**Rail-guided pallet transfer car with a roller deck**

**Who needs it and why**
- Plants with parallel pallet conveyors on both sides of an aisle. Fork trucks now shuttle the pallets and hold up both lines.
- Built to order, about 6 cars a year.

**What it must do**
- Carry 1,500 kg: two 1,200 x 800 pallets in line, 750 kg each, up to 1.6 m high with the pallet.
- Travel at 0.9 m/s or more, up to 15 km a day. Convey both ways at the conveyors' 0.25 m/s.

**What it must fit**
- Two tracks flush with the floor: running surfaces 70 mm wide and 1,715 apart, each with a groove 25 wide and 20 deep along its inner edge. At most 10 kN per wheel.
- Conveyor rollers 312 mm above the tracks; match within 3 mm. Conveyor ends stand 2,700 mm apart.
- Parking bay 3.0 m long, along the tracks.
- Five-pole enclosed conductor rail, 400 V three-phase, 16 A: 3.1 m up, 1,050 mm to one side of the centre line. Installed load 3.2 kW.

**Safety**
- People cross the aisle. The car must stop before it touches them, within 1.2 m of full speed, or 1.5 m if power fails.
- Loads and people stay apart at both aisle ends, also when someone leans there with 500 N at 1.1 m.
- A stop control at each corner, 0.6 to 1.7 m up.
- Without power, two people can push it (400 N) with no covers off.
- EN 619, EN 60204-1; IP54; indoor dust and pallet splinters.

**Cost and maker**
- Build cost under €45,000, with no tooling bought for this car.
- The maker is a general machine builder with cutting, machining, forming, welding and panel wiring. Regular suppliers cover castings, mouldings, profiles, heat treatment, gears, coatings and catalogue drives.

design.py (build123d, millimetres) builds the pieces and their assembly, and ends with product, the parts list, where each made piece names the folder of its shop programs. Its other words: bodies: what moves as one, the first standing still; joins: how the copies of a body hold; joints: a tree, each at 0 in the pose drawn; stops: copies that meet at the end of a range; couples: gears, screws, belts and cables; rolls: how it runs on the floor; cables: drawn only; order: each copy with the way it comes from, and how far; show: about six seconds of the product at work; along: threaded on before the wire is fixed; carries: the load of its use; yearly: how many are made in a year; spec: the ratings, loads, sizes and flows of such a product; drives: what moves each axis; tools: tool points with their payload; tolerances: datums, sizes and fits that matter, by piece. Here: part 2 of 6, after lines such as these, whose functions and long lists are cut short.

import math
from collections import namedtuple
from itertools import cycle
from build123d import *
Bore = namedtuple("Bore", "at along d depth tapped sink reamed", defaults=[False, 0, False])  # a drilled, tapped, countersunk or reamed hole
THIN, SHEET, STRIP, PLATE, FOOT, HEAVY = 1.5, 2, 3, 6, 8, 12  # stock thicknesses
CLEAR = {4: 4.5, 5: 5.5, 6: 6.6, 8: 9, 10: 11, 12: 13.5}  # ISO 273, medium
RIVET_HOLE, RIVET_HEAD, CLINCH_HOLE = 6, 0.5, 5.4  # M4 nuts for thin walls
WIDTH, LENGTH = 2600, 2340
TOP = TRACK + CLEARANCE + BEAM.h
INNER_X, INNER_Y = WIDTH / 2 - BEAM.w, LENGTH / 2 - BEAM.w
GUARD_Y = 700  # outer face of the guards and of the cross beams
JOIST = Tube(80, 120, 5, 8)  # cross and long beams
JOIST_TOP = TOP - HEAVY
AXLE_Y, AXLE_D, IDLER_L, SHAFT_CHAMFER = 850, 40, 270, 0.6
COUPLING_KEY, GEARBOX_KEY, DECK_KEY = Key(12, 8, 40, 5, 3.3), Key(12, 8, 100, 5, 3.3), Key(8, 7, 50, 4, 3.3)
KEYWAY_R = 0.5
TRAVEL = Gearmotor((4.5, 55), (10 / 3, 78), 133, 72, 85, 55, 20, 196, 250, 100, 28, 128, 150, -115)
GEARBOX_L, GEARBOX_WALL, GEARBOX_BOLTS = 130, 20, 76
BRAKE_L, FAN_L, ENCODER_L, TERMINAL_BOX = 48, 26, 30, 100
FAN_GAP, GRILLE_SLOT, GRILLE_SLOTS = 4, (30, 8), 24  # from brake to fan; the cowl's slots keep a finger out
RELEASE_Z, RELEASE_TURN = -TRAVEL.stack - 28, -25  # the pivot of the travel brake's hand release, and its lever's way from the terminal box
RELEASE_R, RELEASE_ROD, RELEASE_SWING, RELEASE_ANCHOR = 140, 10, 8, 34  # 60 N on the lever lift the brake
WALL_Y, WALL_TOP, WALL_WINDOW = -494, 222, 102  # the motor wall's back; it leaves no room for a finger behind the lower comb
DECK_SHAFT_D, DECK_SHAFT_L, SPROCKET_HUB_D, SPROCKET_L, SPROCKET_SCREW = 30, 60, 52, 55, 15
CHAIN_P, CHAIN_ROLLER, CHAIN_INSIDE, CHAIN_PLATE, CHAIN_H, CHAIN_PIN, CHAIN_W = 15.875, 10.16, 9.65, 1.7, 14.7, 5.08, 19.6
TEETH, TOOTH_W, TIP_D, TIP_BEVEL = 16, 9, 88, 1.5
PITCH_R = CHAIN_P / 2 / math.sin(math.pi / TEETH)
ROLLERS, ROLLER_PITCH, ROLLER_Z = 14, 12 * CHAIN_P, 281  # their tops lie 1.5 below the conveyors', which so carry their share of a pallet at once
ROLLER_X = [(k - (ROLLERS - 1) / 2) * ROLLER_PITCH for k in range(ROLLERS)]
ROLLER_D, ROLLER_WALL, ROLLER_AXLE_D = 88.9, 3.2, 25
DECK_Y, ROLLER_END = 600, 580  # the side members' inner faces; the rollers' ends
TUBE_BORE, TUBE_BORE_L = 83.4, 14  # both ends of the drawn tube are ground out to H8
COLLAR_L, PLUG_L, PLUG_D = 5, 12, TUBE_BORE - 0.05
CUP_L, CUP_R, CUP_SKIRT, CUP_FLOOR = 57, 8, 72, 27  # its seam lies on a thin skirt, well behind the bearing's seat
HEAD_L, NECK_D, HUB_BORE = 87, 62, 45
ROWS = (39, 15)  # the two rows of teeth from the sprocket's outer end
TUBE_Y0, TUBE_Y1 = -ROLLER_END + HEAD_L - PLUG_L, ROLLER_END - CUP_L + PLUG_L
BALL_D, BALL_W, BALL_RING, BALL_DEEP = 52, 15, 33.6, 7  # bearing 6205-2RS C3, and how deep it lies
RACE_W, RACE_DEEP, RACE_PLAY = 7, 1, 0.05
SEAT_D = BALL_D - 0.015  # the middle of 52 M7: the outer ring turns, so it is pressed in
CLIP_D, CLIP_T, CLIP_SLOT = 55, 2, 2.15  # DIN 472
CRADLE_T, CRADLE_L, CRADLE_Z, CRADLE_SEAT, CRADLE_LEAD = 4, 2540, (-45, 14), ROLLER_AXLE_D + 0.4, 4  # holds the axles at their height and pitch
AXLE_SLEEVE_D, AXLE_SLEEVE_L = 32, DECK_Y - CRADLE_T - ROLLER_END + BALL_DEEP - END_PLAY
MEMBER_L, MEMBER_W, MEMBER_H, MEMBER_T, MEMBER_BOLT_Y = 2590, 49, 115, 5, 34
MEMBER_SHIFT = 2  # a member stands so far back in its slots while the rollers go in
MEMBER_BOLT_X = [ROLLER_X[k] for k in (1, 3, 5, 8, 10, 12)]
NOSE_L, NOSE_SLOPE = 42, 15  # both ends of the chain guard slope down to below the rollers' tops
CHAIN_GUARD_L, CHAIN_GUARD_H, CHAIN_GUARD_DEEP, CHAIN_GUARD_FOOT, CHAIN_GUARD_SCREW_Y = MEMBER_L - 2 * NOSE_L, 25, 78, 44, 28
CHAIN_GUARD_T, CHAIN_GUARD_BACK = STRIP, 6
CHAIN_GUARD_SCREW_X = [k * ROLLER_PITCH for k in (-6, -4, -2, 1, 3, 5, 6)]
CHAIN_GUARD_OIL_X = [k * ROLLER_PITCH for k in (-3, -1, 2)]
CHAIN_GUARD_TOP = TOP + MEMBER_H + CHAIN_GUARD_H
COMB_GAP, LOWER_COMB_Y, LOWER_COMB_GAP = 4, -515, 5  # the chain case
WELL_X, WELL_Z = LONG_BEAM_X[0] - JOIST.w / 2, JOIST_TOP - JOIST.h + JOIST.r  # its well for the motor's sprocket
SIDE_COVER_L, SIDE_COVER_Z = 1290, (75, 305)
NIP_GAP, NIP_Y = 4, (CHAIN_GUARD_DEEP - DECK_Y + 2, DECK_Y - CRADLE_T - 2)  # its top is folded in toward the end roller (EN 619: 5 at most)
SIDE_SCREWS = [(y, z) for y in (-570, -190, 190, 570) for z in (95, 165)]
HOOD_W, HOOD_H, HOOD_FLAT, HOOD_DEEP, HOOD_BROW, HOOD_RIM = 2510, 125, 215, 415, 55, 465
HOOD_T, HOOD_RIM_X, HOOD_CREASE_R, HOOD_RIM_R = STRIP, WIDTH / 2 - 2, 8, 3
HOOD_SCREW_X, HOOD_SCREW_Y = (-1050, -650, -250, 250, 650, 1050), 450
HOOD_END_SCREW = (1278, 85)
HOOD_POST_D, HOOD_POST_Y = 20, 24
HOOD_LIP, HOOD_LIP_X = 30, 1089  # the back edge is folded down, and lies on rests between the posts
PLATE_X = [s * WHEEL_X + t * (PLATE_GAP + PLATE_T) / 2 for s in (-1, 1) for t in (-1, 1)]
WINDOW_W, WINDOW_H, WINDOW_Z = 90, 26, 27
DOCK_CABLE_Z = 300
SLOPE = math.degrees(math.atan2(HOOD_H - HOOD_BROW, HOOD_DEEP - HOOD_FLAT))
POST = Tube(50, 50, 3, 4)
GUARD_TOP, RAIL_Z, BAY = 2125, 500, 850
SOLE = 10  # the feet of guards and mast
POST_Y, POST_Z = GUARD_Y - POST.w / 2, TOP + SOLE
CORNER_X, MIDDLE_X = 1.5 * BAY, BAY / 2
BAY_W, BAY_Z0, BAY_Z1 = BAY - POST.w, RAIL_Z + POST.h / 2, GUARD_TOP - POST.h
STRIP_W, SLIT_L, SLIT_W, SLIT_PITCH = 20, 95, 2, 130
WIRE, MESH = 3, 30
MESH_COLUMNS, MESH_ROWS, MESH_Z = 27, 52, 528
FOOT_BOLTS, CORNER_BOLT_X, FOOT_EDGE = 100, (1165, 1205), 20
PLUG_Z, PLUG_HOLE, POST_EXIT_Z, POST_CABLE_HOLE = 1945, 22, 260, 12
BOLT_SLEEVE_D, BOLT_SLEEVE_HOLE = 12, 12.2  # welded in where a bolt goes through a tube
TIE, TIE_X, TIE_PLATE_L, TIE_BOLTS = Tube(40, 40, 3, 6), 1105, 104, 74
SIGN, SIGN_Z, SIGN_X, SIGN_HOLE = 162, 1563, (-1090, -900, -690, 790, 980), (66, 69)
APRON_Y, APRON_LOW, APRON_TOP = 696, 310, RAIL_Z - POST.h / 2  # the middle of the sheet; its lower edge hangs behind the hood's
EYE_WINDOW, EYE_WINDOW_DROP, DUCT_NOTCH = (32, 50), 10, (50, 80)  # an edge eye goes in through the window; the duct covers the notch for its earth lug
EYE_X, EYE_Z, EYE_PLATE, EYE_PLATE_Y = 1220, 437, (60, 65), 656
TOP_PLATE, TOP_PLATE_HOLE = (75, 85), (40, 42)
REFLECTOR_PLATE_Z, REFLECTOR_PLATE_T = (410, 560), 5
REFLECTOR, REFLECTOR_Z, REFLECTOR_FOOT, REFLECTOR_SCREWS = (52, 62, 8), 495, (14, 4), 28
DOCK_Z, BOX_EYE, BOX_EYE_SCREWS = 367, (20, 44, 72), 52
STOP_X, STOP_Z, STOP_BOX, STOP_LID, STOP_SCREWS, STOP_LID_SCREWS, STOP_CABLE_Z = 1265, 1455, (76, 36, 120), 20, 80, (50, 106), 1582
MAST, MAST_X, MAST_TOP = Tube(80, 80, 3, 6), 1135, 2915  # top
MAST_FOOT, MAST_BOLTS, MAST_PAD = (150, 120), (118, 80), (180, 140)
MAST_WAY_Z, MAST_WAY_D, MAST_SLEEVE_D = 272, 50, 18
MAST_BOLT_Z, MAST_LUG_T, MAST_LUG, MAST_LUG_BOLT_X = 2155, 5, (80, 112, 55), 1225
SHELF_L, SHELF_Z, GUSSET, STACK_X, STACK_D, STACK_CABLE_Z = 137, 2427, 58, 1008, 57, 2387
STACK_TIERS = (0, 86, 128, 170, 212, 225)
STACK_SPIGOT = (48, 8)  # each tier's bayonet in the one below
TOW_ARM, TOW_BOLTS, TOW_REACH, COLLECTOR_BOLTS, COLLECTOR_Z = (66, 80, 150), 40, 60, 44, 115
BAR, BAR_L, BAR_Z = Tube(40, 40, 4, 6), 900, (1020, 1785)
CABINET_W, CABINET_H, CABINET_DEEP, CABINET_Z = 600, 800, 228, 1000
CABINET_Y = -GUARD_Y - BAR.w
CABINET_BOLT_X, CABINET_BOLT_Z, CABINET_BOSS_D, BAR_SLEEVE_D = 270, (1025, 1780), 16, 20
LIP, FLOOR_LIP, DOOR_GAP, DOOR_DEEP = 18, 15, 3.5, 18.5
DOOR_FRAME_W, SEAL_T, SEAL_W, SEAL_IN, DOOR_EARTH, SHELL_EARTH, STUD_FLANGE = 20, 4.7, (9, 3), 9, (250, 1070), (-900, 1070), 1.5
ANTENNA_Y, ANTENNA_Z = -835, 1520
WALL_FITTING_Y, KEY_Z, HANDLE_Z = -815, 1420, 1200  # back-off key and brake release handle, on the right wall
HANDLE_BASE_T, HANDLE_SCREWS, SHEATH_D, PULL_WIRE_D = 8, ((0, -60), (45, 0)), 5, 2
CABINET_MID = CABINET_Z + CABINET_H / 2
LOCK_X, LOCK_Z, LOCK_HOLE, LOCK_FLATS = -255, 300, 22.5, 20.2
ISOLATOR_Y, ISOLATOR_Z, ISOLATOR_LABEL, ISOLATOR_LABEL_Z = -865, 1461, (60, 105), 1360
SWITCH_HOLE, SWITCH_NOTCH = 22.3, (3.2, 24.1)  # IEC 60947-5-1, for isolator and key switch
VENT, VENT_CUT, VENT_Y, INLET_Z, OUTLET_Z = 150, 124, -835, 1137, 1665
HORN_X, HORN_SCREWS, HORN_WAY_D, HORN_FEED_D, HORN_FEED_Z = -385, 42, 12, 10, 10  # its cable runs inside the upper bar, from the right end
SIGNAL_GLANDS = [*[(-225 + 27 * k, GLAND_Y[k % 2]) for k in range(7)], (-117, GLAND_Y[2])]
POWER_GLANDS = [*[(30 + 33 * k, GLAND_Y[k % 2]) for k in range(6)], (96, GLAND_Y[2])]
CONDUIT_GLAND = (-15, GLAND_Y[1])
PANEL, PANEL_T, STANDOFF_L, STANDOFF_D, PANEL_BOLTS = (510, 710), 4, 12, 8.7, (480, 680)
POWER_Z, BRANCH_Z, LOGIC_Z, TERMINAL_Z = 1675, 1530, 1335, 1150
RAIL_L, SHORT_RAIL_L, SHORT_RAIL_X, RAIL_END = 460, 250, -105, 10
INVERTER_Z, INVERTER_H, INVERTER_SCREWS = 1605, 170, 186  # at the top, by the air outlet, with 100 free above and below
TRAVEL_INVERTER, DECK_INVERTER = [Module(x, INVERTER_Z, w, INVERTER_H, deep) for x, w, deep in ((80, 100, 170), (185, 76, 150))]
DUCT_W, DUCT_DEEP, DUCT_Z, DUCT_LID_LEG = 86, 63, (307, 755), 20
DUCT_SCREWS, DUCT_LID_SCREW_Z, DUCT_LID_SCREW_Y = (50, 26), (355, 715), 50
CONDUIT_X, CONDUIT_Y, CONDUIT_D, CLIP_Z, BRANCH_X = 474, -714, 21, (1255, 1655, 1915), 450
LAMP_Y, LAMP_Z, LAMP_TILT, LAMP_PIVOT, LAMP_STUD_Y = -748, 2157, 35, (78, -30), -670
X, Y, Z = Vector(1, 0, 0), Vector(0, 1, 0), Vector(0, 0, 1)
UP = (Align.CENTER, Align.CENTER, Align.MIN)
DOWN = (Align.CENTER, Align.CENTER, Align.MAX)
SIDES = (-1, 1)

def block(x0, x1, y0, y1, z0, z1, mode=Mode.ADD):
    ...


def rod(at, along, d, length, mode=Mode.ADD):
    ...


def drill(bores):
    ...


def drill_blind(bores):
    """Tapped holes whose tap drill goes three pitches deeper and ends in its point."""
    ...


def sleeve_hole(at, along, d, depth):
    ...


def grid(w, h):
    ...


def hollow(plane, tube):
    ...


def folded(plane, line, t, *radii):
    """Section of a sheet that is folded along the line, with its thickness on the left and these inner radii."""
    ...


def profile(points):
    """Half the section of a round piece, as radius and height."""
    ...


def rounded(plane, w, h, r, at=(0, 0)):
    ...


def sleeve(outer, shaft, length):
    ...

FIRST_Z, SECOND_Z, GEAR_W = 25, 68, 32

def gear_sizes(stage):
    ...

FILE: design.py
def make_layshaft(unit):
    lay = unit.second[1]
    with BuildPart() as shaft:
        rod((lay, 0, 5.1), Z, unit.lay_d, GEARBOX_L - 10.2)
        rod((lay, 0, FIRST_Z), Z, gear_sizes(unit.first)[1], GEAR_W)
        rod((lay, 0, SECOND_Z), Z, gear_sizes(unit.second)[0], GEAR_W)
    return shaft.part


def make_motor_stator(unit):
    """Finned frame with the stator pack, both end shields and the terminal box."""
    core = unit.fins / 2 - 14
    with BuildPart() as frame:
        Cylinder(core, unit.stack, align=DOWN)
        with BuildSketch(Plane.XY.offset(-15)):
            with PolarLocations(core + 6, 21, start_angle=30, angular_range=315):
                Rectangle(15, 3)
        extrude(amount=15 - unit.stack)
        extrude(rounded(Plane.YZ.offset(core - 16), TERMINAL_BOX - 24, TERMINAL_BOX, 8, (0, -20 - TERMINAL_BOX / 2)), unit.box_top - core + 16)
        for z, way in ((-20, Z), (-20 - TERMINAL_BOX, -Z)):  # cable glands
            rod((unit.box_top - 22, 0, z), way, 24, 16)
        drill([Bore((0, 0, 0), -Z, unit.shaft_d + 0.1, unit.stack), Bore((0, 0, -20), -Z, unit.rotor_d + 0.8, unit.stack - 40)])
    return frame.part


def make_motor_rotor(unit):
    fan_z = -unit.stack - BRAKE_L - FAN_GAP
    with BuildPart() as rotor:
        rod((0, 0, FIRST_Z - 2), -Z, unit.shaft_d, FIRST_Z - 2 - fan_z + 16)
        rod((0, 0, FIRST_Z - 2), Z, gear_sizes(unit.first)[0], GEAR_W + 2)
        rod((0, 0, -20.1), -Z, unit.shaft_d + 8, unit.stack - 40.2)
        rod((0, 0, -unit.stack / 4), -Z, unit.rotor_d, unit.stack / 2)
        rod((0, 0, fan_z), -Z, unit.fins - 30, 2)
        with BuildSketch(Plane.XY.offset(fan_z)):
            with PolarLocations(unit.fins / 4, 7):
                Rectangle(unit.fins / 2 - 36, 2)
        extrude(amount=-16)
    return rotor.part


def make_travel_rotor():
    with BuildPart() as rotor:
        add(make_motor_rotor(TRAVEL))
        rod((0, 0, -TRAVEL.stack - BRAKE_L - FAN_GAP), -Z, 12, FAN_L + ENCODER_L - 12)  # the stub that turns the encoder
    return rotor.part


def make_motor_brake(unit):
    with BuildPart() as brake:
        rod((0, 0, -unit.stack), -Z, unit.brake_d - 24, 16)  # disc and armature
        rod((0, 0, -unit.stack - 16), -Z, unit.brake_d, BRAKE_L - 16)  # coil and springs
        Hole(unit.shaft_d / 2 + 0.5)
    return brake.part


def make_motor_cowl(unit):
    end = -unit.stack - BRAKE_L - FAN_L
    with BuildPart() as cowl:
        rod((0, 0, end), Z, unit.fins + 2, BRAKE_L + FAN_L + 20)
        drill([Bore((0, 0, end + THIN), Z, unit.fins - 0.8, BRAKE_L + FAN_L + 20)])
        with BuildSketch(Plane.XY.offset(end)):
            with PolarLocations(unit.fins / 2 - 26, GRILLE_SLOTS):
                SlotOverall(*GRILLE_SLOT)
        extrude(amount=THIN, mode=Mode.SUBTRACT)
    return cowl.part


RELEASE_AT = Rot(0, 0, RELEASE_TURN) * Pos(0, 0, RELEASE_Z)  # the lever points along x, and swings about y toward the fan


def make_travel_brake():
    with BuildPart() as brake:
        add(make_motor_brake(TRAVEL))
        with Locations(RELEASE_AT), Locations(*[Plane((0, s * TRAVEL.brake_d / 2, 0), z_dir=Y * s) for s in SIDES]):
            Hole(4.05, 8)
    return brake.part


def make_release_lever():
    """The brake's yoke."""
    r = TRAVEL.brake_d / 2 + 3
    with BuildPart() as lever:
        Cylinder(r + 4, 10)
        Hole(r)
        split(bisect_by=Plane.YZ.offset(-7))
        for s in SIDES:
            rod((0, s * (r + 2), 0), Y * -s, 8, 12.8)
        rod((r + 2, 0, 0), X, RELEASE_ROD, RELEASE_R + 6 - r)
        drill([Bore((RELEASE_R, 0, -RELEASE_ROD / 2), Z, PULL_WIRE_D + 1, RELEASE_ROD)])
    return lever.part


def make_travel_cowl():
    """The ends of its slot stop the release lever, and the pull cable's sheath ends in its lug."""
    r, half, swing = TRAVEL.fins / 2 + 1, RELEASE_ROD / 2, math.radians(RELEASE_SWING)
    far = r * math.tan(swing) + half / math.cos(swing)
    with BuildPart() as cowl:
        add(make_motor_cowl(TRAVEL))
        drill([Bore((0, 0, -TRAVEL.stack - BRAKE_L - FAN_L), Z, 14, THIN)])  # for the encoder's stub
        with Locations(RELEASE_AT):
            block(r - 5, r + 1, -half - 1, half + 1, -far - 0.05, half + 0.05, Mode.SUBTRACT)
            block(r - 1, RELEASE_R + 8, -8, 8, -RELEASE_ANCHOR - 10, -RELEASE_ANCHOR)
            with Locations((RELEASE_R, 0, -RELEASE_ANCHOR)):
                Hole(SHEATH_D / 2 + 0.1, 10)
    return cowl.part


def make_travel_encoder():
    end = -TRAVEL.stack - BRAKE_L - FAN_L
    with BuildPart() as encoder:
        rod((0, 0, end), -Z, 58, ENCODER_L)
        rod((0, 0, end - ENCODER_L / 2), X, 14, 44)  # M12 socket
        drill([Bore((0, 0, end), -Z, 12.1, ENCODER_L - 6)])
    return encoder.part


# ---------------------------------------------------------------- roller deck

SEAT_R, FLANK_R, SEAT_ANGLE = 0.51 * CHAIN_ROLLER, 0.12 * CHAIN_ROLLER * (TEETH + 2), math.radians(70 - 45 / TEETH)  # ISO 606
FLANK_TURN = math.radians(20)
FLANK_CENTRE = Vector(PITCH_R - (SEAT_R + FLANK_R) * math.cos(SEAT_ANGLE), (SEAT_R + FLANK_R) * math.sin(SEAT_ANGLE))
ROLLER_AXLE_BORES = [Bore((0, 0, s * DECK_Y), -s * Z, 12, 26, True) for s in SIDES]
OIL_BORES = [Bore((x, -CHAIN_GUARD_BACK, CHAIN_GUARD_H / 2), Y, 7, CHAIN_GUARD_T) for x in CHAIN_GUARD_OIL_X]
SPROCKET_BORES = [Bore((SPROCKET_HUB_D / 2, 0, -SPROCKET_SCREW), -X, 6, (SPROCKET_HUB_D - DECK_SHAFT_D) / 2 - DECK_KEY.hub, True)]
SPROCKET_KEYWAY_X = (DECK_SHAFT_D / 2 + DECK_KEY.hub) / 2
MEMBER_BORES = [Bore((x, -CHAIN_GUARD_SCREW_Y, MEMBER_H), -Z, 5, MEMBER_T, True) for x in CHAIN_GUARD_SCREW_X]


def flank(turn, inset=0):
    """A point on the tooth's flank, that far round from the roller's seat, or inset from it into the gap."""
    return FLANK_CENTRE + Vector(math.cos(SEAT_ANGLE - turn), -math.sin(SEAT_ANGLE - turn)) * (FLANK_R + inset)


def tooth_gaps(z):
    foot, middle, tip = [(p.X, p.Y) for p in map(flank, (0, FLANK_TURN / 2, FLANK_TURN))]
    with BuildSketch() as gap:
        with BuildLine():
            ThreePointArc(foot, (PITCH_R - SEAT_R, 0), (foot[0], -foot[1]))
            for s in SIDES:
                ThreePointArc(*[(x, s * y) for x, y in (foot, middle, tip)])
            Polyline(tip, (TIP_D, tip[1]), (TIP_D, -tip[1]), (tip[0], -tip[1]))
        make_face()
    with BuildSketch(Plane.XY.offset(z)) as gaps:
        with PolarLocations(0, TEETH):
            add(gap.sketch)
    return gaps.sketch


def tooth_row(z):
    low, high, r = z - TOOTH_W / 2, z + TOOTH_W / 2, TIP_D / 2
    return [(r - TIP_BEVEL, low), (r, low + TIP_BEVEL), (r, high - TIP_BEVEL), (r - TIP_BEVEL, high)]


def plug(length):
    """The spigot that centres the tube, from its shoulder on."""
    return [(ROLLER_D / 2, length - PLUG_L), (PLUG_D / 2, length - PLUG_L), (PLUG_D / 2, length - 1), (PLUG_D / 2 - 1, length)]


def bearing_seat(length):
    """From the inner end back to the mouth: seat 52 for a 6205, its shoulder, and the circlip's groove."""
    r = SEAT_D / 2
    return [(HUB_BORE / 2, length), (HUB_BORE / 2, BALL_DEEP + BALL_W), (r, BALL_DEEP + BALL_W), (r, BALL_DEEP), (CLIP_D / 2, BALL_DEEP), (CLIP_D / 2, BALL_DEEP - CLIP_SLOT), (r, BALL_DEEP - CLIP_SLOT), (r, 1), (r + 1, 0)]


def make_twin_sprocket():
    collar = HEAD_L - PLUG_L - COLLAR_L
    rows = [point for z in sorted(ROWS) for point in ((NECK_D / 2, z - TOOTH_W / 2), *tooth_row(z), (NECK_D / 2, z + TOOTH_W / 2))]
    with BuildPart() as sprocket:
        revolve(profile([(NECK_D / 2 - 0.5, 0), (NECK_D / 2, 0.5), *rows, (NECK_D / 2, collar), (ROLLER_D / 2 - 0.5, collar), (ROLLER_D / 2, collar + 0.5), *plug(HEAD_L), *bearing_seat(HEAD_L)]), Axis.Z)
        extrude(tooth_gaps(0), ROWS[0] + TOOTH_W / 2, mode=Mode.SUBTRACT)
    return sprocket.part


def make_bearing_cup():
    with BuildPart() as cup:
        revolve(profile([(ROLLER_D / 2, 0), *plug(CUP_L), (CUP_SKIRT / 2, CUP_L), (CUP_SKIRT / 2, CUP_FLOOR), *bearing_seat(CUP_FLOOR)]), Axis.Z)
        fillet(cup.edges().group_by(Axis.Z)[0].sort_by(SortBy.LENGTH)[-1], CUP_R)
    return cup.part


def make_roller_tube():
    """Cold-drawn tube to EN 10305-2."""
    length = TUBE_Y1 - TUBE_Y0
    with BuildPart() as tube:
        Cylinder(ROLLER_D / 2, length, align=UP)
        Hole(ROLLER_D / 2 - ROLLER_WALL)
        drill([Bore((0, 0, 0), Z, TUBE_BORE, TUBE_BORE_L), Bore((0, 0, length), -Z, TUBE_BORE, TUBE_BORE_L)])
    return tube.part


def make_roller_axle():
    """Bar that is bought ground to 25 h6, for two 6205, whose outer rings turn. The ends of a set are ground to one length."""
    with BuildPart() as axle:
        Cylinder(ROLLER_AXLE_D / 2, 2 * DECK_Y)
        chamfer(axle.edges().filter_by(GeomType.CIRCLE), SHAFT_CHAMFER)
        drill_blind(ROLLER_AXLE_BORES)
    return axle.part


def make_axle_cradle():
    """Lies on a side member's web; origin at the rollers' height. Each axle is lowered into its seat, and stays there while its bolts are started."""
    low, high = CRADLE_Z
    mouth = CRADLE_SEAT / 2
    with BuildPart() as cradle:
        with BuildSketch(Plane.XZ):
            with Locations((0, (low + high) / 2)):
                Rectangle(CRADLE_L, high - low)
            with Locations(*[(x, high) for x in ROLLER_X]):
                SlotCenterToCenter(2 * high, CRADLE_SEAT, rotation=90, mode=Mode.SUBTRACT)
                Polygon((-mouth, -CRADLE_LEAD), (mouth, -CRADLE_LEAD), (mouth + CRADLE_LEAD, 0), (-mouth - CRADLE_LEAD, 0), align=None, mode=Mode.SUBTRACT)
        extrude(amount=-CRADLE_T)
    return cradle.part


def make_axle_sleeve():
    return sleeve(AXLE_SLEEVE_D, ROLLER_AXLE_D, AXLE_SLEEVE_L)


def make_ring(outer, bore, width):
    with BuildPart() as ring:
        Cylinder(outer / 2, width, align=UP)
        Hole(bore / 2)
    return ring.part


def make_bearing_ring(seat, play):
    """A ring of the 6205."""
    r, low, high = BALL_RING / 2 + play, (BALL_W - RACE_W) / 2 - play, (BALL_W + RACE_W) / 2 + play
    with BuildPart() as ring:
        revolve(profile([(seat / 2, 0), (r, 0), (r, low), (r + RACE_DEEP, low + RACE_DEEP), (r + RACE_DEEP, high - RACE_DEEP), (r, high), (r, BALL_W), (seat / 2, BALL_W)]), Axis.Z)
    return ring.part


def make_circlip():
    with BuildPart() as ring:
        with BuildSketch():
            Circle(CLIP_D / 2)
            with Locations((0, -0.9)):
                Circle(CLIP_D / 2 - 3.8, mode=Mode.SUBTRACT)
            with Locations((-6.3, -23.4), (6.3, -23.4)):  # lugs with their plier holes
                Circle(3)
                Circle(1.25, mode=Mode.SUBTRACT)
            Rectangle(7.6, CLIP_D, align=(Align.CENTER, Align.MAX), mode=Mode.SUBTRACT)
        extrude(amount=CLIP_T)
    return ring.part


def make_motor_sprocket():
    """Its teeth are centred on z = 0, the hub lies below and the keyway toward +x. Bore 30 H7, keyway to DIN 6885."""
    r, hub, top = DECK_SHAFT_D / 2, SPROCKET_HUB_D / 2, TOOTH_W / 2
    end = top - SPROCKET_L
    with BuildPart() as sprocket:
        revolve(profile([(r, end + 1), (r + 1, end), (hub - 1, end), (hub, end + 1), (hub, -top - 1), (hub + 1, -top), *tooth_row(0), (r + 1, top), (r, top - 1)]), Axis.Z)
        extrude(tooth_gaps(-top), TOOTH_W, mode=Mode.SUBTRACT)
        extrude(rounded(Plane.XY.offset(end), 2 * SPROCKET_KEYWAY_X, DECK_KEY.w, KEYWAY_R, (SPROCKET_KEYWAY_X, 0)), SPROCKET_L, mode=Mode.SUBTRACT)
        drill(SPROCKET_BORES)
    return sprocket.part


def make_chain(centres):
    """A closed chain round equal sprockets, which are given clockwise from the upper left one."""
    centres = [Vector(c) for c in centres]
    spans = [b - a for a, b in zip(centres, centres[1:] + centres[:1])]
    pins, s = [], 0  # s: pitches from the start of the span to the next pin
    for centre, span, onward in zip(centres, spans, spans[1:] + spans[:1]):
        out, run, wrap = Z.cross(span.normalized()) * PITCH_R, span.length / CHAIN_P, span.get_angle(onward) * TEETH / 360
        while s < run + wrap - 0.01:
            pins.append(centre + out + span * (s / run) if s < run else centre + span + out.rotate(Axis.Z, (run - s) * 360 / TEETH))
            s += 1
        s -= run + wrap
    links = [Location((p + q) / 2, math.degrees(math.atan2(q.Y - p.Y, q.X - p.X))) for p, q in zip(pins, pins[1:] + pins[:1])]
    with BuildPart() as chain:
        for z, places, height in ((CHAIN_INSIDE / 2, links[::2], CHAIN_H), (CHAIN_INSIDE / 2 + CHAIN_PLATE, links[1::2], CHAIN_H - 1.5)):
            with BuildSketch(Plane.XY.offset(z), Plane.XY.offset(-z - CHAIN_PLATE)):
                with Locations(*places):
                    SlotCenterToCenter(CHAIN_P, height)
            extrude(amount=CHAIN_PLATE)
        with Locations(*pins):
            Cylinder(CHAIN_ROLLER / 2, CHAIN_INSIDE)
            Cylinder(CHAIN_PIN / 2, CHAIN_W)
    return chain.part


def make_side_member():
    """Channel with its web's inner face on y = 0. The holes in the top flange let a key reach the bolts below."""
    with BuildPart() as member:
        extrude(folded(Plane.YZ, [(-MEMBER_W, 0), (0, 0), (0, MEMBER_H), (-MEMBER_W, MEMBER_H)], MEMBER_T, MEMBER_T), MEMBER_L / 2, both=True)
        drill([Bore((x, 0, ROLLER_Z - TOP), -Y, CLEAR[12], MEMBER_T) for x in ROLLER_X])
        with BuildSketch(), Locations(*[(x, -MEMBER_BOLT_Y) for x in MEMBER_BOLT_X]):
            SlotCenterToCenter(2 * MEMBER_SHIFT, CLEAR[10], rotation=90)
        extrude(amount=MEMBER_T, mode=Mode.SUBTRACT)
        drill([Bore((x, -MEMBER_BOLT_Y, MEMBER_H), -Z, 14, MEMBER_T) for x in MEMBER_BOLT_X] + MEMBER_BORES)
    return member.part


def make_chain_guard():
    t = CHAIN_GUARD_T
    with BuildPart() as guard:
        line = [(CHAIN_GUARD_DEEP, CHAIN_GUARD_H), (-CHAIN_GUARD_BACK, CHAIN_GUARD_H), (-CHAIN_GUARD_BACK, t), (-CHAIN_GUARD_FOOT, t)]
        extrude(folded(Plane.YZ, line, t, t), CHAIN_GUARD_L / 2, both=True)
        with BuildSketch():
            with Locations(*[(x, -CHAIN_GUARD_SCREW_Y) for x in CHAIN_GUARD_SCREW_X]):
                SlotCenterToCenter(3, CLEAR[5])
        extrude(amount=t, mode=Mode.SUBTRACT)
        drill(OIL_BORES)
    return guard.part


def under_nose(run):
    """How far the underside of the guard's sloping end lies below the guard's top, that far along it."""
    slope = math.radians(NOSE_SLOPE)
    return CHAIN_GUARD_T / math.cos(slope) + run * math.tan(slope)


def make_chain_comb():
    """Straddles the sprockets' necks and stands on the chain case's floor, so that the guard bears a person; origin at the rollers' height."""
    top, low, side, run = CHAIN_GUARD_TOP - ROLLER_Z, JOIST_TOP + SHEET - ROLLER_Z, TOP - ROLLER_Z, NOSE_L - 2 * CHAIN_GUARD_T
    half = [(INNER_X - 2, low), (INNER_X - 2, side), (CHAIN_GUARD_L / 2 + run, side), (CHAIN_GUARD_L / 2 + run, top - under_nose(run)), (CHAIN_GUARD_L / 2 - 1, top - under_nose(-1)), (CHAIN_GUARD_L / 2 - 1, top - CHAIN_GUARD_T)]
    with BuildPart() as comb:
        with BuildSketch(Plane.XZ):
            Polygon(*half, *[(-x, z) for x, z in half[::-1]], align=None)
            with Locations(*[(x, low) for x in ROLLER_X]):
                SlotCenterToCenter(-2 * low, NECK_D + 2 * COMB_GAP, rotation=90, mode=Mode.SUBTRACT)
        extrude(amount=CHAIN_GUARD_T)
    return comb.part


def make_chain_guard_end():
    """Leads a pallet that runs off line up onto the guard; origin on the guard's top, in the middle of its end."""
    fall, root = math.tan(math.radians(NOSE_SLOPE)), CHAIN_GUARD_T * math.sin(math.radians(NOSE_SLOPE))
    with BuildPart() as end:
        line = [(NOSE_L, TOP + MEMBER_H - CHAIN_GUARD_TOP), (NOSE_L, -NOSE_L * fall), (root, -root * fall)]
        extrude(folded(Plane.XZ, line, CHAIN_GUARD_T, CHAIN_GUARD_T), (CHAIN_GUARD_DEEP + CHAIN_GUARD_BACK) / 2, both=True)
    return end.part


def make_chain_guard_cheek():
    """Closes the outer side of a sloping end."""
    low, run = TOP + MEMBER_H - CHAIN_GUARD_TOP, NOSE_L - 2 * CHAIN_GUARD_T
    with BuildPart() as cheek:
        with BuildSketch(Plane.XZ):
            Polygon((0, low), (run, low), (run, -under_nose(run)), (0, -under_nose(0)), align=None)
        extrude(amount=CHAIN_GUARD_T / 2, both=True)
    return cheek.part


def make_lower_comb():
    """Stands on the long beams and rises between the sprockets' necks; origin at the rollers' height."""
    with BuildPart() as comb:
        block(-INNER_X + 1, INNER_X - 1, 0, SHEET, JOIST_TOP - ROLLER_Z, 0)
        block(-MEMBER_L / 2, MEMBER_L / 2, 0, SHEET, TOP + 2 - ROLLER_Z, 0)
        block(-60, 60, 0, SHEET, JOIST_TOP - ROLLER_Z, TOP - ROLLER_Z, Mode.SUBTRACT)  # room for the heads of the gearbox's bolts
        drill([Bore((x, 0, 0), Y, NECK_D + 2 * LOWER_COMB_GAP, SHEET) for x in ROLLER_X])
    return comb.part


def make_chain_tray():
    """The chain case's floor, from the well to a side beam."""
    with BuildPart() as tray:
        Box(INNER_X - WELL_X - 1, DECK_Y + LOWER_COMB_Y, SHEET, align=UP)
    return tray.part


def make_well_floor():
    with BuildPart() as floor:
        Box(2 * WELL_X, GUARD_Y - JOIST.w + WALL_Y - HEAVY, SHEET, align=UP)
        Hole(4)  # drain
    return floor.part


def side_cover():
    """The right-hand cover, with its inner face on x = 0. Its lip closes the nip at the end roller."""
    low, top = SIDE_COVER_Z
    edge = ROLLER_X[-1] + math.sqrt((ROLLER_D / 2 + NIP_GAP) ** 2 - (top - STRIP - ROLLER_Z) ** 2) - WIDTH / 2
    with BuildPart() as cover:
        extrude(rounded(Plane.YZ, SIDE_COVER_L, top - low, 10, (0, (low + top) / 2)), STRIP)
        block(0, STRIP, NIP_Y[0] - STRIP, NIP_Y[1] + STRIP, top - 3 * STRIP, top, Mode.SUBTRACT)  # bend reliefs
        extrude(folded(Plane.XZ.offset(-NIP_Y[1]), [(STRIP, top - 4 * STRIP), (STRIP, top), (edge, top)], STRIP, STRIP), NIP_Y[1] - NIP_Y[0], dir=-Y)
        drill([Bore((0, y, z), X, CLEAR[6], STRIP) for y, z in SIDE_SCREWS])
    return cover.part


def make_right_side_cover():
    return side_cover()


def make_left_side_cover():
    with BuildPart() as cover:
        add(side_cover())
        mirror(about=Plane.YZ, mode=Mode.REPLACE)
    return cover.part


# ---------------------------------------------------------------- hoods

HOOD_LINE = [(-1, HOOD_H), (-HOOD_FLAT, HOOD_H), (-HOOD_DEEP, HOOD_BROW), (-HOOD_DEEP, HOOD_T), (-HOOD_RIM, HOOD_T)]

def hood(notches):
    with BuildPart() as skin:
        extrude(folded(Plane.YZ, HOOD_LINE, HOOD_T, HOOD_CREASE_R, HOOD_CREASE_R, HOOD_RIM_R), HOOD_W / 2 - HOOD_T, both=True)
        block(-HOOD_LIP_X - HOOD_T, HOOD_LIP_X + HOOD_T, -1 - 3 * HOOD_T, 0, HOOD_H - HOOD_T, HOOD_H, Mode.SUBTRACT)  # bend reliefs
        extrude(folded(Plane.YZ, [(-1, HOOD_H - HOOD_LIP), (-1, HOOD_H), (-1 - 4 * HOOD_T, HOOD_H)], HOOD_T, HOOD_RIM_R), HOOD_LIP_X, both=True)
        extrude(rounded(Plane.XY, 2 * HOOD_RIM_X, HOOD_RIM - HOOD_DEEP - 5, 2, (0, -(HOOD_RIM + HOOD_DEEP + 5) / 2)), HOOD_T)
        extrude(rounded(Plane.XZ.offset(HOOD_DEEP), WINDOW_W, WINDOW_H, 8, (0, WINDOW_Z)), -HOOD_T, mode=Mode.SUBTRACT)
        drill([Bore((x, -HOOD_SCREW_Y, 0), Z, 8, HOOD_T) for x in HOOD_SCREW_X])
        drill([Bore((x, -HOOD_POST_Y, HOOD_H), -Z, 13, HOOD_T) for x in PLATE_X])
        for x, w, deep in notches:
            extrude(rounded(Plane.XY.offset(HOOD_H), w, 2 * deep, 4, (x, 0)), -HOOD_LIP, mode=Mode.SUBTRACT)
    return skin.part


def make_front_hood():
    return hood([(0, DUCT_W + 20, DUCT_DEEP + 10), (MAST_X, MAST.w + 12, MAST.h + 6)])


def make_rear_hood():
    return hood([])


def hood_end():
    """The right-hand end, with its outer face on x = 0."""
    with BuildPart() as end:
        extrude(folded(Plane.XZ.offset(1), [(-HOOD_T, HOOD_H), (-HOOD_T, 0), (HOOD_RIM_X - HOOD_W / 2, 0)], HOOD_T, HOOD_T), HOOD_DEEP - 1)
        split(bisect_by=Plane((0, -HOOD_FLAT, HOOD_H), z_dir=Z.rotate(Axis.X, SLOPE)), keep=Keep.BOTTOM)
        fillet([end.edges().filter_by(Axis.X).sort_by_distance((-1, y, z))[0] for y, z in HOOD_LINE[1:3]], HOOD_CREASE_R + HOOD_T)
        extrude(rounded(Plane.YZ, 20, 12, 3, (0, DOCK_CABLE_Z - TOP)), -HOOD_T, mode=Mode.SUBTRACT)
        drill([Bore((HOOD_END_SCREW[0] - HOOD_W / 2, -HOOD_END_SCREW[1], 0), Z, 8, HOOD_T)])
    return end.part


def make_right_hood_end():
    return hood_end()


def make_left_hood_end():
    with BuildPart() as end:
        add(hood_end())
        mirror(about=Plane.YZ, mode=Mode.REPLACE)
    return end.part


def make_plaque(w, h, t):
    with BuildPart() as plaque:
        extrude(rounded(Plane.XY, w, h, 2), t)
    return plaque.part


# ---------------------------------------------------------------- guards: the outer face of each tube is toward -y

POST_L = GUARD_TOP - POST_Z
TIE_BOLT_X = [s * TIE_X + t * TIE_BOLTS / 2 for s in SIDES for t in SIDES]
TOP_RAIL_BORES = [*[sleeve_hole((x, 0, 0), -Z, BOLT_SLEEVE_HOLE, POST.h) for x in TIE_BOLT_X], sleeve_hole((0, POST_Y + LAMP_STUD_Y, 0), -Z, BOLT_SLEEVE_HOLE, POST.h)]
FRONT_TOP_RAIL_BORES = [*TOP_RAIL_BORES, sleeve_hole((MAST_LUG_BOLT_X, 0, 0), -Z, BOLT_SLEEVE_HOLE, POST.h), Bore((BRANCH_X, 0, 0), -Z, RIVET_HOLE, POST.wall)]
VENT_BORES = [Bore((0, POST.w / 2, 40), -Y, 5, POST.wall)]  # for welding
CABINET_POST_BORES = [*[sleeve_hole((0, -POST.w / 2, z - POST_Z), Y, BOLT_SLEEVE_HOLE, POST.w) for z in BAR_Z], *VENT_BORES]
LOWER_RAIL_BORES = [Bore((0, 0, -POST.h / 2), Z, 5, POST.wall)]  # for welding
DUCT_RAIL_BORES = [Bore((x, -POST.w / 2, z), Y, RIVET_HOLE, POST.wall) for x, z in grid(*DUCT_SCREWS)]
EYE_PLATE_TOP, EYE_HOLE = RAIL_Z - POST.h / 2 - EYE_Z, 18.5
EYE_SLOTS = [(s * EYE_PLATE[0] / 4, EYE_PLATE_TOP - 10) for s in SIDES]
REFLECTOR_BORES = [Bore((s * REFLECTOR_SCREWS / 2, -REFLECTOR_PLATE_T, REFLECTOR_Z + REFLECTOR_FOOT[0] / 2 - EYE_Z), Y, 4, REFLECTOR_PLATE_T, True) for s in SIDES]


def corner_post_bores(side):
    face, x = -POST.w / 2, side * (STOP_X - CORNER_X)
    return [Bore((0, face, PLUG_Z - POST_Z), Y, PLUG_HOLE, POST.wall),
            Bore((x, face, STOP_CABLE_Z - POST_Z), Y, POST_CABLE_HOLE, POST.wall),
            Bore((side * face, 0, POST_EXIT_Z - POST_Z), side * X, POST_CABLE_HOLE, POST.wall),
            *[Bore((x, face, STOP_Z - POST_Z + s * STOP_SCREWS / 2), Y, RIVET_HOLE, POST.wall) for s in SIDES],
            *[Bore((-side * face, 0, DOCK_Z - POST_Z + s * BOX_EYE_SCREWS / 2), -side * X, RIVET_HOLE, POST.wall) for s in SIDES]]


def corner_post(side):
    with BuildPart() as post:
        extrude(hollow(Plane.XY, POST), POST_L)
        split(bisect_by=Plane((side * POST.w / 2, 0, POST_L), z_dir=(-side, 0, 1)), keep=Keep.BOTTOM)
        drill(corner_post_bores(side))
    return post.part


def make_left_corner_post():
    return corner_post(-1)


def make_right_corner_post():
    return corner_post(1)


def middle_post(bores):
    with BuildPart() as post:
        extrude(hollow(Plane.XY, POST), POST_L - POST.h)
        drill(bores)
    return post.part


def make_cabinet_post():
    return middle_post(CABINET_POST_BORES)


def make_middle_post():
    return middle_post(VENT_BORES)


def top_rail(bores):
    with BuildPart() as rail:
        extrude(hollow(Plane((0, 0, -POST.h / 2), x_dir=Y, z_dir=X), POST), WIDTH / 2, both=True)
        for s in SIDES:
            split(bisect_by=Plane((s * WIDTH / 2, 0, 0), z_dir=(s, 0, -1)), keep=Keep.BOTTOM)
        drill(bores)
    return rail.part


def make_front_top_rail():
    return top_rail(FRONT_TOP_RAIL_BORES)


def make_rear_top_rail():
    return top_rail(TOP_RAIL_BORES)


def lower_rail(bores):
    with BuildPart() as rail:
        extrude(hollow(Plane.YZ, POST), BAY_W / 2, both=True)
        drill(bores)
    return rail.part


def make_lower_rail():
    return lower_rail(LOWER_RAIL_BORES)


def make_duct_rail():
    return lower_rail(DUCT_RAIL_BORES)


def apron(*openings):
    """Keeps hands out between a lower rail and the hood; origin in the middle of its upper edge."""
    with BuildPart() as sheet:
        block(-BAY_W / 2, BAY_W / 2, -STRIP / 2, STRIP / 2, APRON_LOW - APRON_TOP, 0)
        for size, at in openings:
            extrude(rounded(Plane.XZ, *size, 5, at), STRIP, both=True, mode=Mode.SUBTRACT)
    return sheet.part


def make_apron():
    return apron()


def make_eye_apron():
    return apron((EYE_WINDOW, (EYE_X - BAY, EYE_Z - EYE_WINDOW_DROP - APRON_TOP)))


def make_duct_apron():
    return apron((DUCT_NOTCH, (0, APRON_LOW - APRON_TOP)))


def make_bolt_sleeve():
    return make_ring(BOLT_SLEEVE_D, CLEAR[8], POST.h)


def mesh_strip(length):
    """The edge on y = 0 is stitch-welded to a tube at the lands between its slits."""
    with BuildPart() as strip:
        with BuildSketch():
            Rectangle(length, STRIP_W, align=(Align.CENTER, Align.MIN))
            with GridLocations(SLIT_PITCH, 0, int(length // SLIT_PITCH), 1):
                Rectangle(SLIT_L, 2 * SLIT_W, mode=Mode.SUBTRACT)
        extrude(amount=STRIP / 2, both=True)
    return strip.part


def make_level_strip():
    return mesh_strip(BAY_W)


def make_upright_strip():
    return mesh_strip(BAY_Z1 - BAY_Z0 - 2 * STRIP_W)


def make_mesh():
    """Welded mesh: the upright wires lie on y = 0, the level ones behind them."""
    with BuildPart() as upright:
        rod((0, WIRE / 2, -2), Z, WIRE, (MESH_ROWS - 1) * MESH + 14)
    with BuildPart() as level:
        rod((-(MESH_COLUMNS - 1) * MESH / 2 - 5, 1.5 * WIRE, 0), X, WIRE, (MESH_COLUMNS - 1) * MESH + 10)
    wires = [upright.solid().moved(place) for place in GridLocations(MESH, 0, MESH_COLUMNS, 1)] + [level.solid().moved(Pos(0, 0, k * MESH)) for k in range(MESH_ROWS)]
    return Part(Compound(wires).wrapped)


def make_middle_foot():
    with BuildPart() as foot:
        extrude(rounded(Plane.XY, FOOT_BOLTS + 2 * FOOT_EDGE, POST.w, 4), SOLE)
        drill([Bore((s * FOOT_BOLTS / 2, 0, 0), Z, 12, SOLE) for s in SIDES])
    return foot.part


def make_corner_foot():
    inner = CORNER_BOLT_X[0] - FOOT_EDGE - CORNER_X
    with BuildPart() as foot:
        extrude(rounded(Plane.XY, POST.w / 2 - inner, POST.w, 4, ((POST.w / 2 + inner) / 2, 0)), SOLE)
        drill([Bore((x - CORNER_X, 0, 0), Z, 12, SOLE) for x in CORNER_BOLT_X])
    return foot.part


def make_eye_plate():
    w, h = EYE_PLATE
    with BuildPart() as plate:
        with BuildSketch(Plane.XZ) as outline:
            with Locations((0, EYE_PLATE_TOP - h / 2)):
                Rectangle(w, h)
            fillet(outline.vertices().group_by(Axis.Y)[0], 4)
            Circle(EYE_HOLE / 2, mode=Mode.SUBTRACT)
            with Locations(*EYE_SLOTS):
                SlotOverall(15, STRIP, mode=Mode.SUBTRACT)
        extrude(amount=STRIP)
    return plate.part


def make_top_plate():
    """Seat for a load-height eye, in the corner of post and top rail."""
    w, h = TOP_PLATE
    with BuildPart() as plate:
        with BuildSketch(Plane.XZ) as outline:
            Polygon((0, 0), (-w, 0), (-w, -h), (0, -h), align=None)
            fillet(outline.vertices().sort_by_distance((-w, -h))[0], 12)
            with Locations((-TOP_PLATE_HOLE[0], -TOP_PLATE_HOLE[1])):
                Circle(11, mode=Mode.SUBTRACT)
        extrude(amount=STRIP / 2, both=True)
    return plate.part


def make_reflector_plate():
    """Origin at the eyes' height, where it has an eye plate's openings."""
    low, high = REFLECTOR_PLATE_Z
    with BuildPart() as plate:
        with BuildSketch(Plane.XZ):
            with Locations((0, (low + high) / 2 - EYE_Z)):
                RectangleRounded(EYE_PLATE[0], high - low, 4)
            Circle(EYE_HOLE / 2, mode=Mode.SUBTRACT)
            with Locations(*EYE_SLOTS):
                SlotOverall(15, REFLECTOR_PLATE_T, mode=Mode.SUBTRACT)
        extrude(amount=REFLECTOR_PLATE_T)
        drill(REFLECTOR_BORES)
    return plate.part


def make_reflector():
    """The prisms stand over a foot with two screw holes."""
    (w, h, t), (foot, foot_t) = REFLECTOR, REFLECTOR_FOOT
    with BuildPart() as reflector:
        extrude(rounded(Plane.XZ, w, h, 2, (0, h / 2)), t)
        block(-w / 2, w / 2, -t, -foot_t, 0, foot, Mode.SUBTRACT)
        drill([Bore((s * REFLECTOR_SCREWS / 2, 0, foot / 2), -Y, CLEAR[4], foot_t) for s in SIDES])
    return reflector.part


def make_tie():
    with BuildPart() as tie:
        extrude(hollow(Plane.XZ, TIE), GUARD_Y - STRIP, both=True)
        drill(TIE_BORES)
    return tie.part


TIE_BORES = [Bore((0, 0, -TIE.h / 2), Z, 5, TIE.wall)]  # for welding


def make_tube_cap():
    with BuildPart() as cap:
        extrude(rounded(Plane.XZ, TIE.w, TIE.h, TIE.r), STRIP)
    return cap.part


def make_cable_cap():
    """Closes the upper carrier bar's right end, where the horn's cable goes in."""
    with BuildPart() as cap:
        add(make_tube_cap())
        drill([Bore((0, 0, HORN_FEED_Z), -Y, HORN_FEED_D, STRIP)])
    return cap.part


def make_tie_plate():
    with BuildPart() as plate:
        extrude(rounded(Plane.XY, TIE_PLATE_L, POST.w, 5), PLATE)
        drill([Bore((s * TIE_BOLTS / 2, 0, 0), Z, 10, PLATE) for s in SIDES])
    return plate.part


def make_sign():
    with BuildPart() as sign:
        extrude(rounded(Plane.XZ, SIGN, SIGN, 2), 1)
        drill([Bore((x, 0, z), -Y, 4, 1) for x, z in grid(2 * SIGN_HOLE[0], 2 * SIGN_HOLE[1])])
    return sign.part


def make_sign_tie():
    """Through the sign's hole, round the wire behind it and over the sign's edge; its head is behind."""
    span = SIGN / 2 - SIGN_HOLE[1]
    with BuildPart() as tie:
        with BuildSketch(Plane.YZ):
            for band, mode in ((1, Mode.ADD), (0, Mode.SUBTRACT)):
                with Locations((0, span / 2)):
                    Rectangle(2 + 2 * band, span + 2 * band, mode=mode)
                with Locations((0, span / 2)):
                    SlotCenterPoint((0.75 * WIRE + 0.25, 0), (1.5 * WIRE, 0), WIRE + 2 * band, mode=mode)
        extrude(amount=1.25, both=True)
        block(-2.2, 2.2, 2 * WIRE + 0.5, 2 * WIRE + 4, span / 2 - 2.2, span / 2 + 2.2)
    return tie.part


def make_grommet(hole, wall, bore):
    """The wall lies below z = 0."""
    r, lip = hole / 2, 1.5
    with BuildPart() as grommet:
        revolve(profile([(bore / 2, lip), (r + 1, lip), (r + 2, 0), (r, 0), (r, -wall), (r + 2, -wall), (r + 1, -wall - lip), (bore / 2, -wall - lip)]), Axis.Z)
    return grommet.part


def make_post_plug():
    r = PLUG_HOLE / 2
    with BuildPart() as cap:
        revolve(profile([(0, 0), (r - 1.2, 0), (r - 1.2, -9), (r - 0.5, -9), (r + 0.4, -4), (r - 0.05, -POST.wall), (r - 0.05, 0), (r + 2.25, 0), (r + 2.25, 1.2), (r, 1.5), (0, 1.5)]), Axis.Z)
        with Locations((0, 0, -0.8)), PolarLocations(r, 6):
            Box(6, 2, 9, align=DOWN, mode=Mode.SUBTRACT)
    return cap.part


# ---------------------------------------------------------------- mast

MAST_L = MAST_TOP - POST_Z
MAST_BORES = [Bore((-MAST.w / 2, 0, MAST_WAY_Z - POST_Z), X, MAST_WAY_D, MAST.wall), sleeve_hole((-MAST.w / 2, 0, MAST_BOLT_Z - POST_Z), X, MAST_SLEEVE_D, MAST.w),
              Bore((-MAST.w / 2, 0, STACK_CABLE_Z - POST_Z), X, 14, MAST.wall)]
TOW_BOLT_X, MAST_CAP_WAY = -12, (20, -16)
MAST_CAP_BORES = [*[Bore((TOW_BOLT_X, s * TOW_BOLTS / 2, FOOT), -Z, 8, FOOT, True) for s in SIDES], Bore((*MAST_CAP_WAY, FOOT), -Z, 20, FOOT, True)]


def make_mast():
    with BuildPart() as mast:
        extrude(hollow(Plane.XY, MAST), MAST_L)
        drill(MAST_BORES)
    return mast.part


def make_mast_sleeve():
    return make_ring(MAST_SLEEVE_D, CLEAR[10], MAST.w)


def make_mast_foot():
    with BuildPart() as foot:
        extrude(rounded(Plane.XY, *MAST_FOOT, 6), SOLE)
        drill([Bore((x, y, 0), Z, 12, SOLE) for x, y in grid(*MAST_BOLTS)])
    return foot.part


def make_mast_cap():
    with BuildPart() as cap:
        extrude(rounded(Plane.XY, MAST.w, MAST.h, MAST.r), FOOT)
        drill(MAST_CAP_BORES)
    return cap.part


def make_lamp_shelf():
    with BuildPart() as shelf:
        with BuildSketch() as outline:
            Rectangle(SHELF_L, MAST.h - 2 * MAST.r, align=(Align.MAX, Align.CENTER))
            fillet(outline.vertices().group_by(Axis.X)[0], 15)
            with Locations((STACK_X - MAST_X + MAST.w / 2, 0)):
                Circle(20.5 / 2, mode=Mode.SUBTRACT)
        extrude(amount=PLATE)
    return shelf.part


def make_shelf_gusset():
    with BuildPart() as gusset:
        with BuildSketch(Plane.XZ):
            Polygon((0, 0), (-GUSSET, 0), (-GUSSET, -6), (-6, -GUSSET), (0, -GUSSET), align=None)
        extrude(amount=PLATE / 2, both=True)
    return gusset.part


def make_mast_lug():
    """Origin where the mast's side meets the top rail's front edge."""
    reach, deep, high = MAST_LUG
    with BuildPart() as lug:
        extrude(folded(Plane.XZ.offset(2 - POST.w), [(0, high), (0, 0), (reach, 0)], MAST_LUG_T, MAST_LUG_T), deep)
        drill([Bore((MAST_LUG_BOLT_X - MAST_X - MAST.w / 2, POST.w / 2, 0), Z, 10, MAST_LUG_T)])
        with BuildSketch(Plane.YZ), Locations((-MAST.h / 2, MAST_BOLT_Z - GUARD_TOP)):  # takes up the welded guard's height
            SlotCenterToCenter(6, CLEAR[10], rotation=90)
        extrude(amount=MAST_LUG_T, mode=Mode.SUBTRACT)
    return lug.part


def make_towing_arm():
    reach, wide, high = TOW_ARM
    with BuildPart() as arm:
        extrude(folded(Plane.XZ, [(-TOW_REACH, high), (-TOW_REACH, 0), (reach - TOW_REACH - 4, 0)], MAST_LUG_T, MAST_LUG_T), wide / 2, both=True)
        drill([Bore((TOW_BOLT_X, s * TOW_BOLTS / 2, 0), Z, CLEAR[8], MAST_LUG_T) for s in SIDES])
        with BuildSketch(Plane.YZ.offset(-TOW_REACH)):  # slots, for the height of the conductor rail
            with Locations(*[(s * COLLECTOR_BOLTS / 2, COLLECTOR_Z) for s in SIDES]):
                SlotCenterToCenter(24, CLEAR[8], rotation=90)
        extrude(amount=MAST_LUG_T, mode=Mode.SUBTRACT)
    return arm.part


def make_collector():
    """Trolley for an enclosed conductor rail: junction box, towing link, and the carriage with its rollers and five brushes, two of them for earth."""
    with BuildPart() as trolley:
        extrude(rounded(Plane.YZ, 110, 70, 8), -50)
        block(-31, -19, -60, 60, 30, 70)
        extrude(rounded(Plane.YZ.offset(-13), 200, 50, 10, (0, 85)), -24)
        for s in SIDES:
            rod((-49, s * 75, 72), X, 28, 48)
            block(-44, -6, s * 12, s * 42, 88, 100)
        block(-29, -21, -15, 15, 100, 117)
        rod((-25, -55, -10), -Y, 25, 20)  # cable gland
        drill([Bore((0, s * COLLECTOR_BOLTS / 2, 0), -X, 8, 22) for s in SIDES])
    return trolley.part


def make_stack_base():
    with BuildPart() as base:
        Cylinder(STACK_D / 2, STACK_TIERS[1], align=UP)
        rod((0, 0, 0), -Z, 20, PLATE + 9)
        drill([Bore((0, 0, STACK_TIERS[1]), -Z, *STACK_SPIGOT)])
    return base.part


def make_stack_tier(height, last):
    with BuildPart() as tier:
        Cylinder(STACK_D / 2, height, align=UP)
        chamfer(tier.edges().filter_by(GeomType.CIRCLE), 1.5)
        rod((0, 0, 0), -Z, *STACK_SPIGOT)
        if not last:
            drill([Bore((0, 0, height), -Z, *STACK_SPIGOT)])
    return tier.part


# ---------------------------------------------------------------- cabinet

BAR_BOLT_BORES = [sleeve_hole((s * MIDDLE_X, BAR.w / 2, 0), -Y, BAR_SLEEVE_D, BAR.w) for s in SIDES]
LOWER_BAR_BORES, UPPER_BAR_BORES = [[*BAR_BOLT_BORES, *[sleeve_hole((s * CABINET_BOLT_X, BAR.w / 2, z - bar), -Y, CABINET_BOSS_D, BAR.w) for s in SIDES]] for z, bar in zip(CABINET_BOLT_Z, BAR_Z)]
BAR_SLEEVE_BORES, CABINET_BOSS_BORES = [Bore((0, 0, 0), -Z, CLEAR[8], BAR.w, sink=18)], [Bore((0, 0, 0), -Z, 8, 18, True)]
LOWER_BAR_BORES += [Bore((0, 0, -BAR.h / 2), Z, 5, BAR.wall)]  # for welding
UPPER_BAR_BORES += [*[Bore((HORN_X + s * HORN_SCREWS / 2, -BAR.w / 2, 0), Y, 4, BAR.wall, True) for s in SIDES],
                   Bore((HORN_X, -BAR.w / 2, 0), Y, HORN_WAY_D, BAR.wall)]
RAILS = [*[(SHORT_RAIL_X, z, SHORT_RAIL_L) for z in (POWER_Z, BRANCH_Z)], *[(0, z, RAIL_L) for z in (LOGIC_Z, TERMINAL_Z)]]
RAIL_SCREW_AT = [(x + s * (length / 2 - RAIL_END), z) for x, z, length in RAILS for s in SIDES]
INVERTER_SCREW_AT = [(m.x, m.z + s * INVERTER_SCREWS / 2) for m in (TRAVEL_INVERTER, DECK_INVERTER) for s in SIDES]
EARTH_AT, LUG_T = (235, 1095), 1.2
PANEL_BORES = [Bore((x, 0, z - CABINET_MID), Y, 4, PANEL_T, True) for x, z in RAIL_SCREW_AT + INVERTER_SCREW_AT]
DUCT_BORES = [Bore((s * DUCT_W / 2, -DUCT_LID_SCREW_Y, z - RAIL_Z), -s * X, CLINCH_HOLE, SHEET) for s in SIDES for z in DUCT_LID_SCREW_Z]


def carrier_bar(bores):
    with BuildPart() as bar:
        extrude(hollow(Plane.YZ, BAR), BAR_L / 2 - STRIP, both=True)
        drill(bores)
    return bar.part


def make_lower_carrier_bar():
    return carrier_bar(LOWER_BAR_BORES)


def make_upper_carrier_bar():
    return carrier_bar(UPPER_BAR_BORES)


def make_bar_sleeve():
    with BuildPart() as bush:
        Cylinder(BAR_SLEEVE_D / 2, BAR.w, align=DOWN)
        drill(BAR_SLEEVE_BORES)
    return bush.part


def make_cabinet_boss():
    with BuildPart() as boss:
        Cylinder(CABINET_BOSS_D / 2, BAR.w, align=DOWN)
        drill_blind(CABINET_BOSS_BORES)
    return boss.part


def make_cabinet_shell():
    """Body of the catalogue enclosure, with the lip that the door seals on and the cut-outs that it is ordered with; origin in the middle of the back."""
    half, deep, floor = CABINET_W / 2, CABINET_DEEP, -CABINET_H / 2
    switches = [(Vector(s * half, y - CABINET_Y, z - CABINET_MID), -s) for s, y, z in ((-1, ISOLATOR_Y, ISOLATOR_Z), (1, WALL_FITTING_Y, KEY_Z))]
    with BuildPart() as shell:
        extrude(rounded(Plane.XY, CABINET_W, deep, 2 * THIN, (0, -deep / 2)), CABINET_H / 2, both=True)
        extrude(rounded(Plane.XY, CABINET_W - 2 * THIN, deep - 2 * THIN, THIN, (0, -deep / 2)), CABINET_H / 2 - THIN, both=True, mode=Mode.SUBTRACT)
        extrude(rounded(Plane.XZ.offset(deep), CABINET_W - 2 * LIP, CABINET_H - 2 * FLOOR_LIP, 2), -THIN, mode=Mode.SUBTRACT)
        drill([Bore((s * CABINET_BOLT_X, 0, z - CABINET_MID), -Y, 10, THIN) for s in SIDES for z in CABINET_BOLT_Z])
        drill([Bore((x, 0, z), -Y, STANDOFF_D, THIN) for x, z in grid(*PANEL_BOLTS)])
        for at, inward in switches:
            drill([Bore(at, X * inward, SWITCH_HOLE, THIN)])
            with Locations(at):  # the notch takes the switch's torque
                block(0, inward * THIN, -SWITCH_NOTCH[0] / 2, SWITCH_NOTCH[0] / 2, 0, SWITCH_NOTCH[1] - SWITCH_HOLE / 2, Mode.SUBTRACT)
        drill([Bore((half, WALL_FITTING_Y + y - CABINET_Y, HANDLE_Z + z - CABINET_MID), -X, CLEAR[5], THIN) for y, z in HANDLE_SCREWS])
        drill([Bore((half, ANTENNA_Y - CABINET_Y, ANTENNA_Z - CABINET_MID), -X, 16.4, THIN)])
        drill([Bore((x, y - CABINET_Y, floor), Z, d + 0.4, THIN) for d, places in ((16, SIGNAL_GLANDS), (20, POWER_GLANDS), (32, [CONDUIT_GLAND])) for x, y in places])
        for s, z in ((-1, INLET_Z), (1, OUTLET_Z)):
            extrude(rounded(Plane.YZ.offset(s * half), VENT_CUT, VENT_CUT, 1, (VENT_Y - CABINET_Y, z - CABINET_MID)), -s * THIN, mode=Mode.SUBTRACT)
    return shell.part


def make_door():
    """The enclosure's door: a tray with its face on y = 0, and a return that carries the seal. The flats in its holes keep the locks from turning."""
    with BuildPart() as door:
        extrude(rounded(Plane.XZ, CABINET_W, CABINET_H, 3), -DOOR_DEEP)
        fillet(door.edges().group_by(Axis.Y)[0], 2.5)
        extrude(rounded(Plane.XZ.offset(-THIN), CABINET_W - 2 * THIN, CABINET_H - 2 * THIN, THIN), 2 * THIN - DOOR_DEEP, mode=Mode.SUBTRACT)
        extrude(rounded(Plane.XZ.offset(-DOOR_DEEP), CABINET_W - 2 * DOOR_FRAME_W, CABINET_H - 2 * DOOR_FRAME_W, 5), THIN, mode=Mode.SUBTRACT)
        with BuildSketch(Plane.XZ), Locations(*[(LOCK_X, s * LOCK_Z) for s in SIDES]):
            Circle(LOCK_HOLE / 2)
            Rectangle(LOCK_FLATS, LOCK_HOLE + 1, mode=Mode.INTERSECT)
        extrude(amount=-THIN, mode=Mode.SUBTRACT)
    return door.part
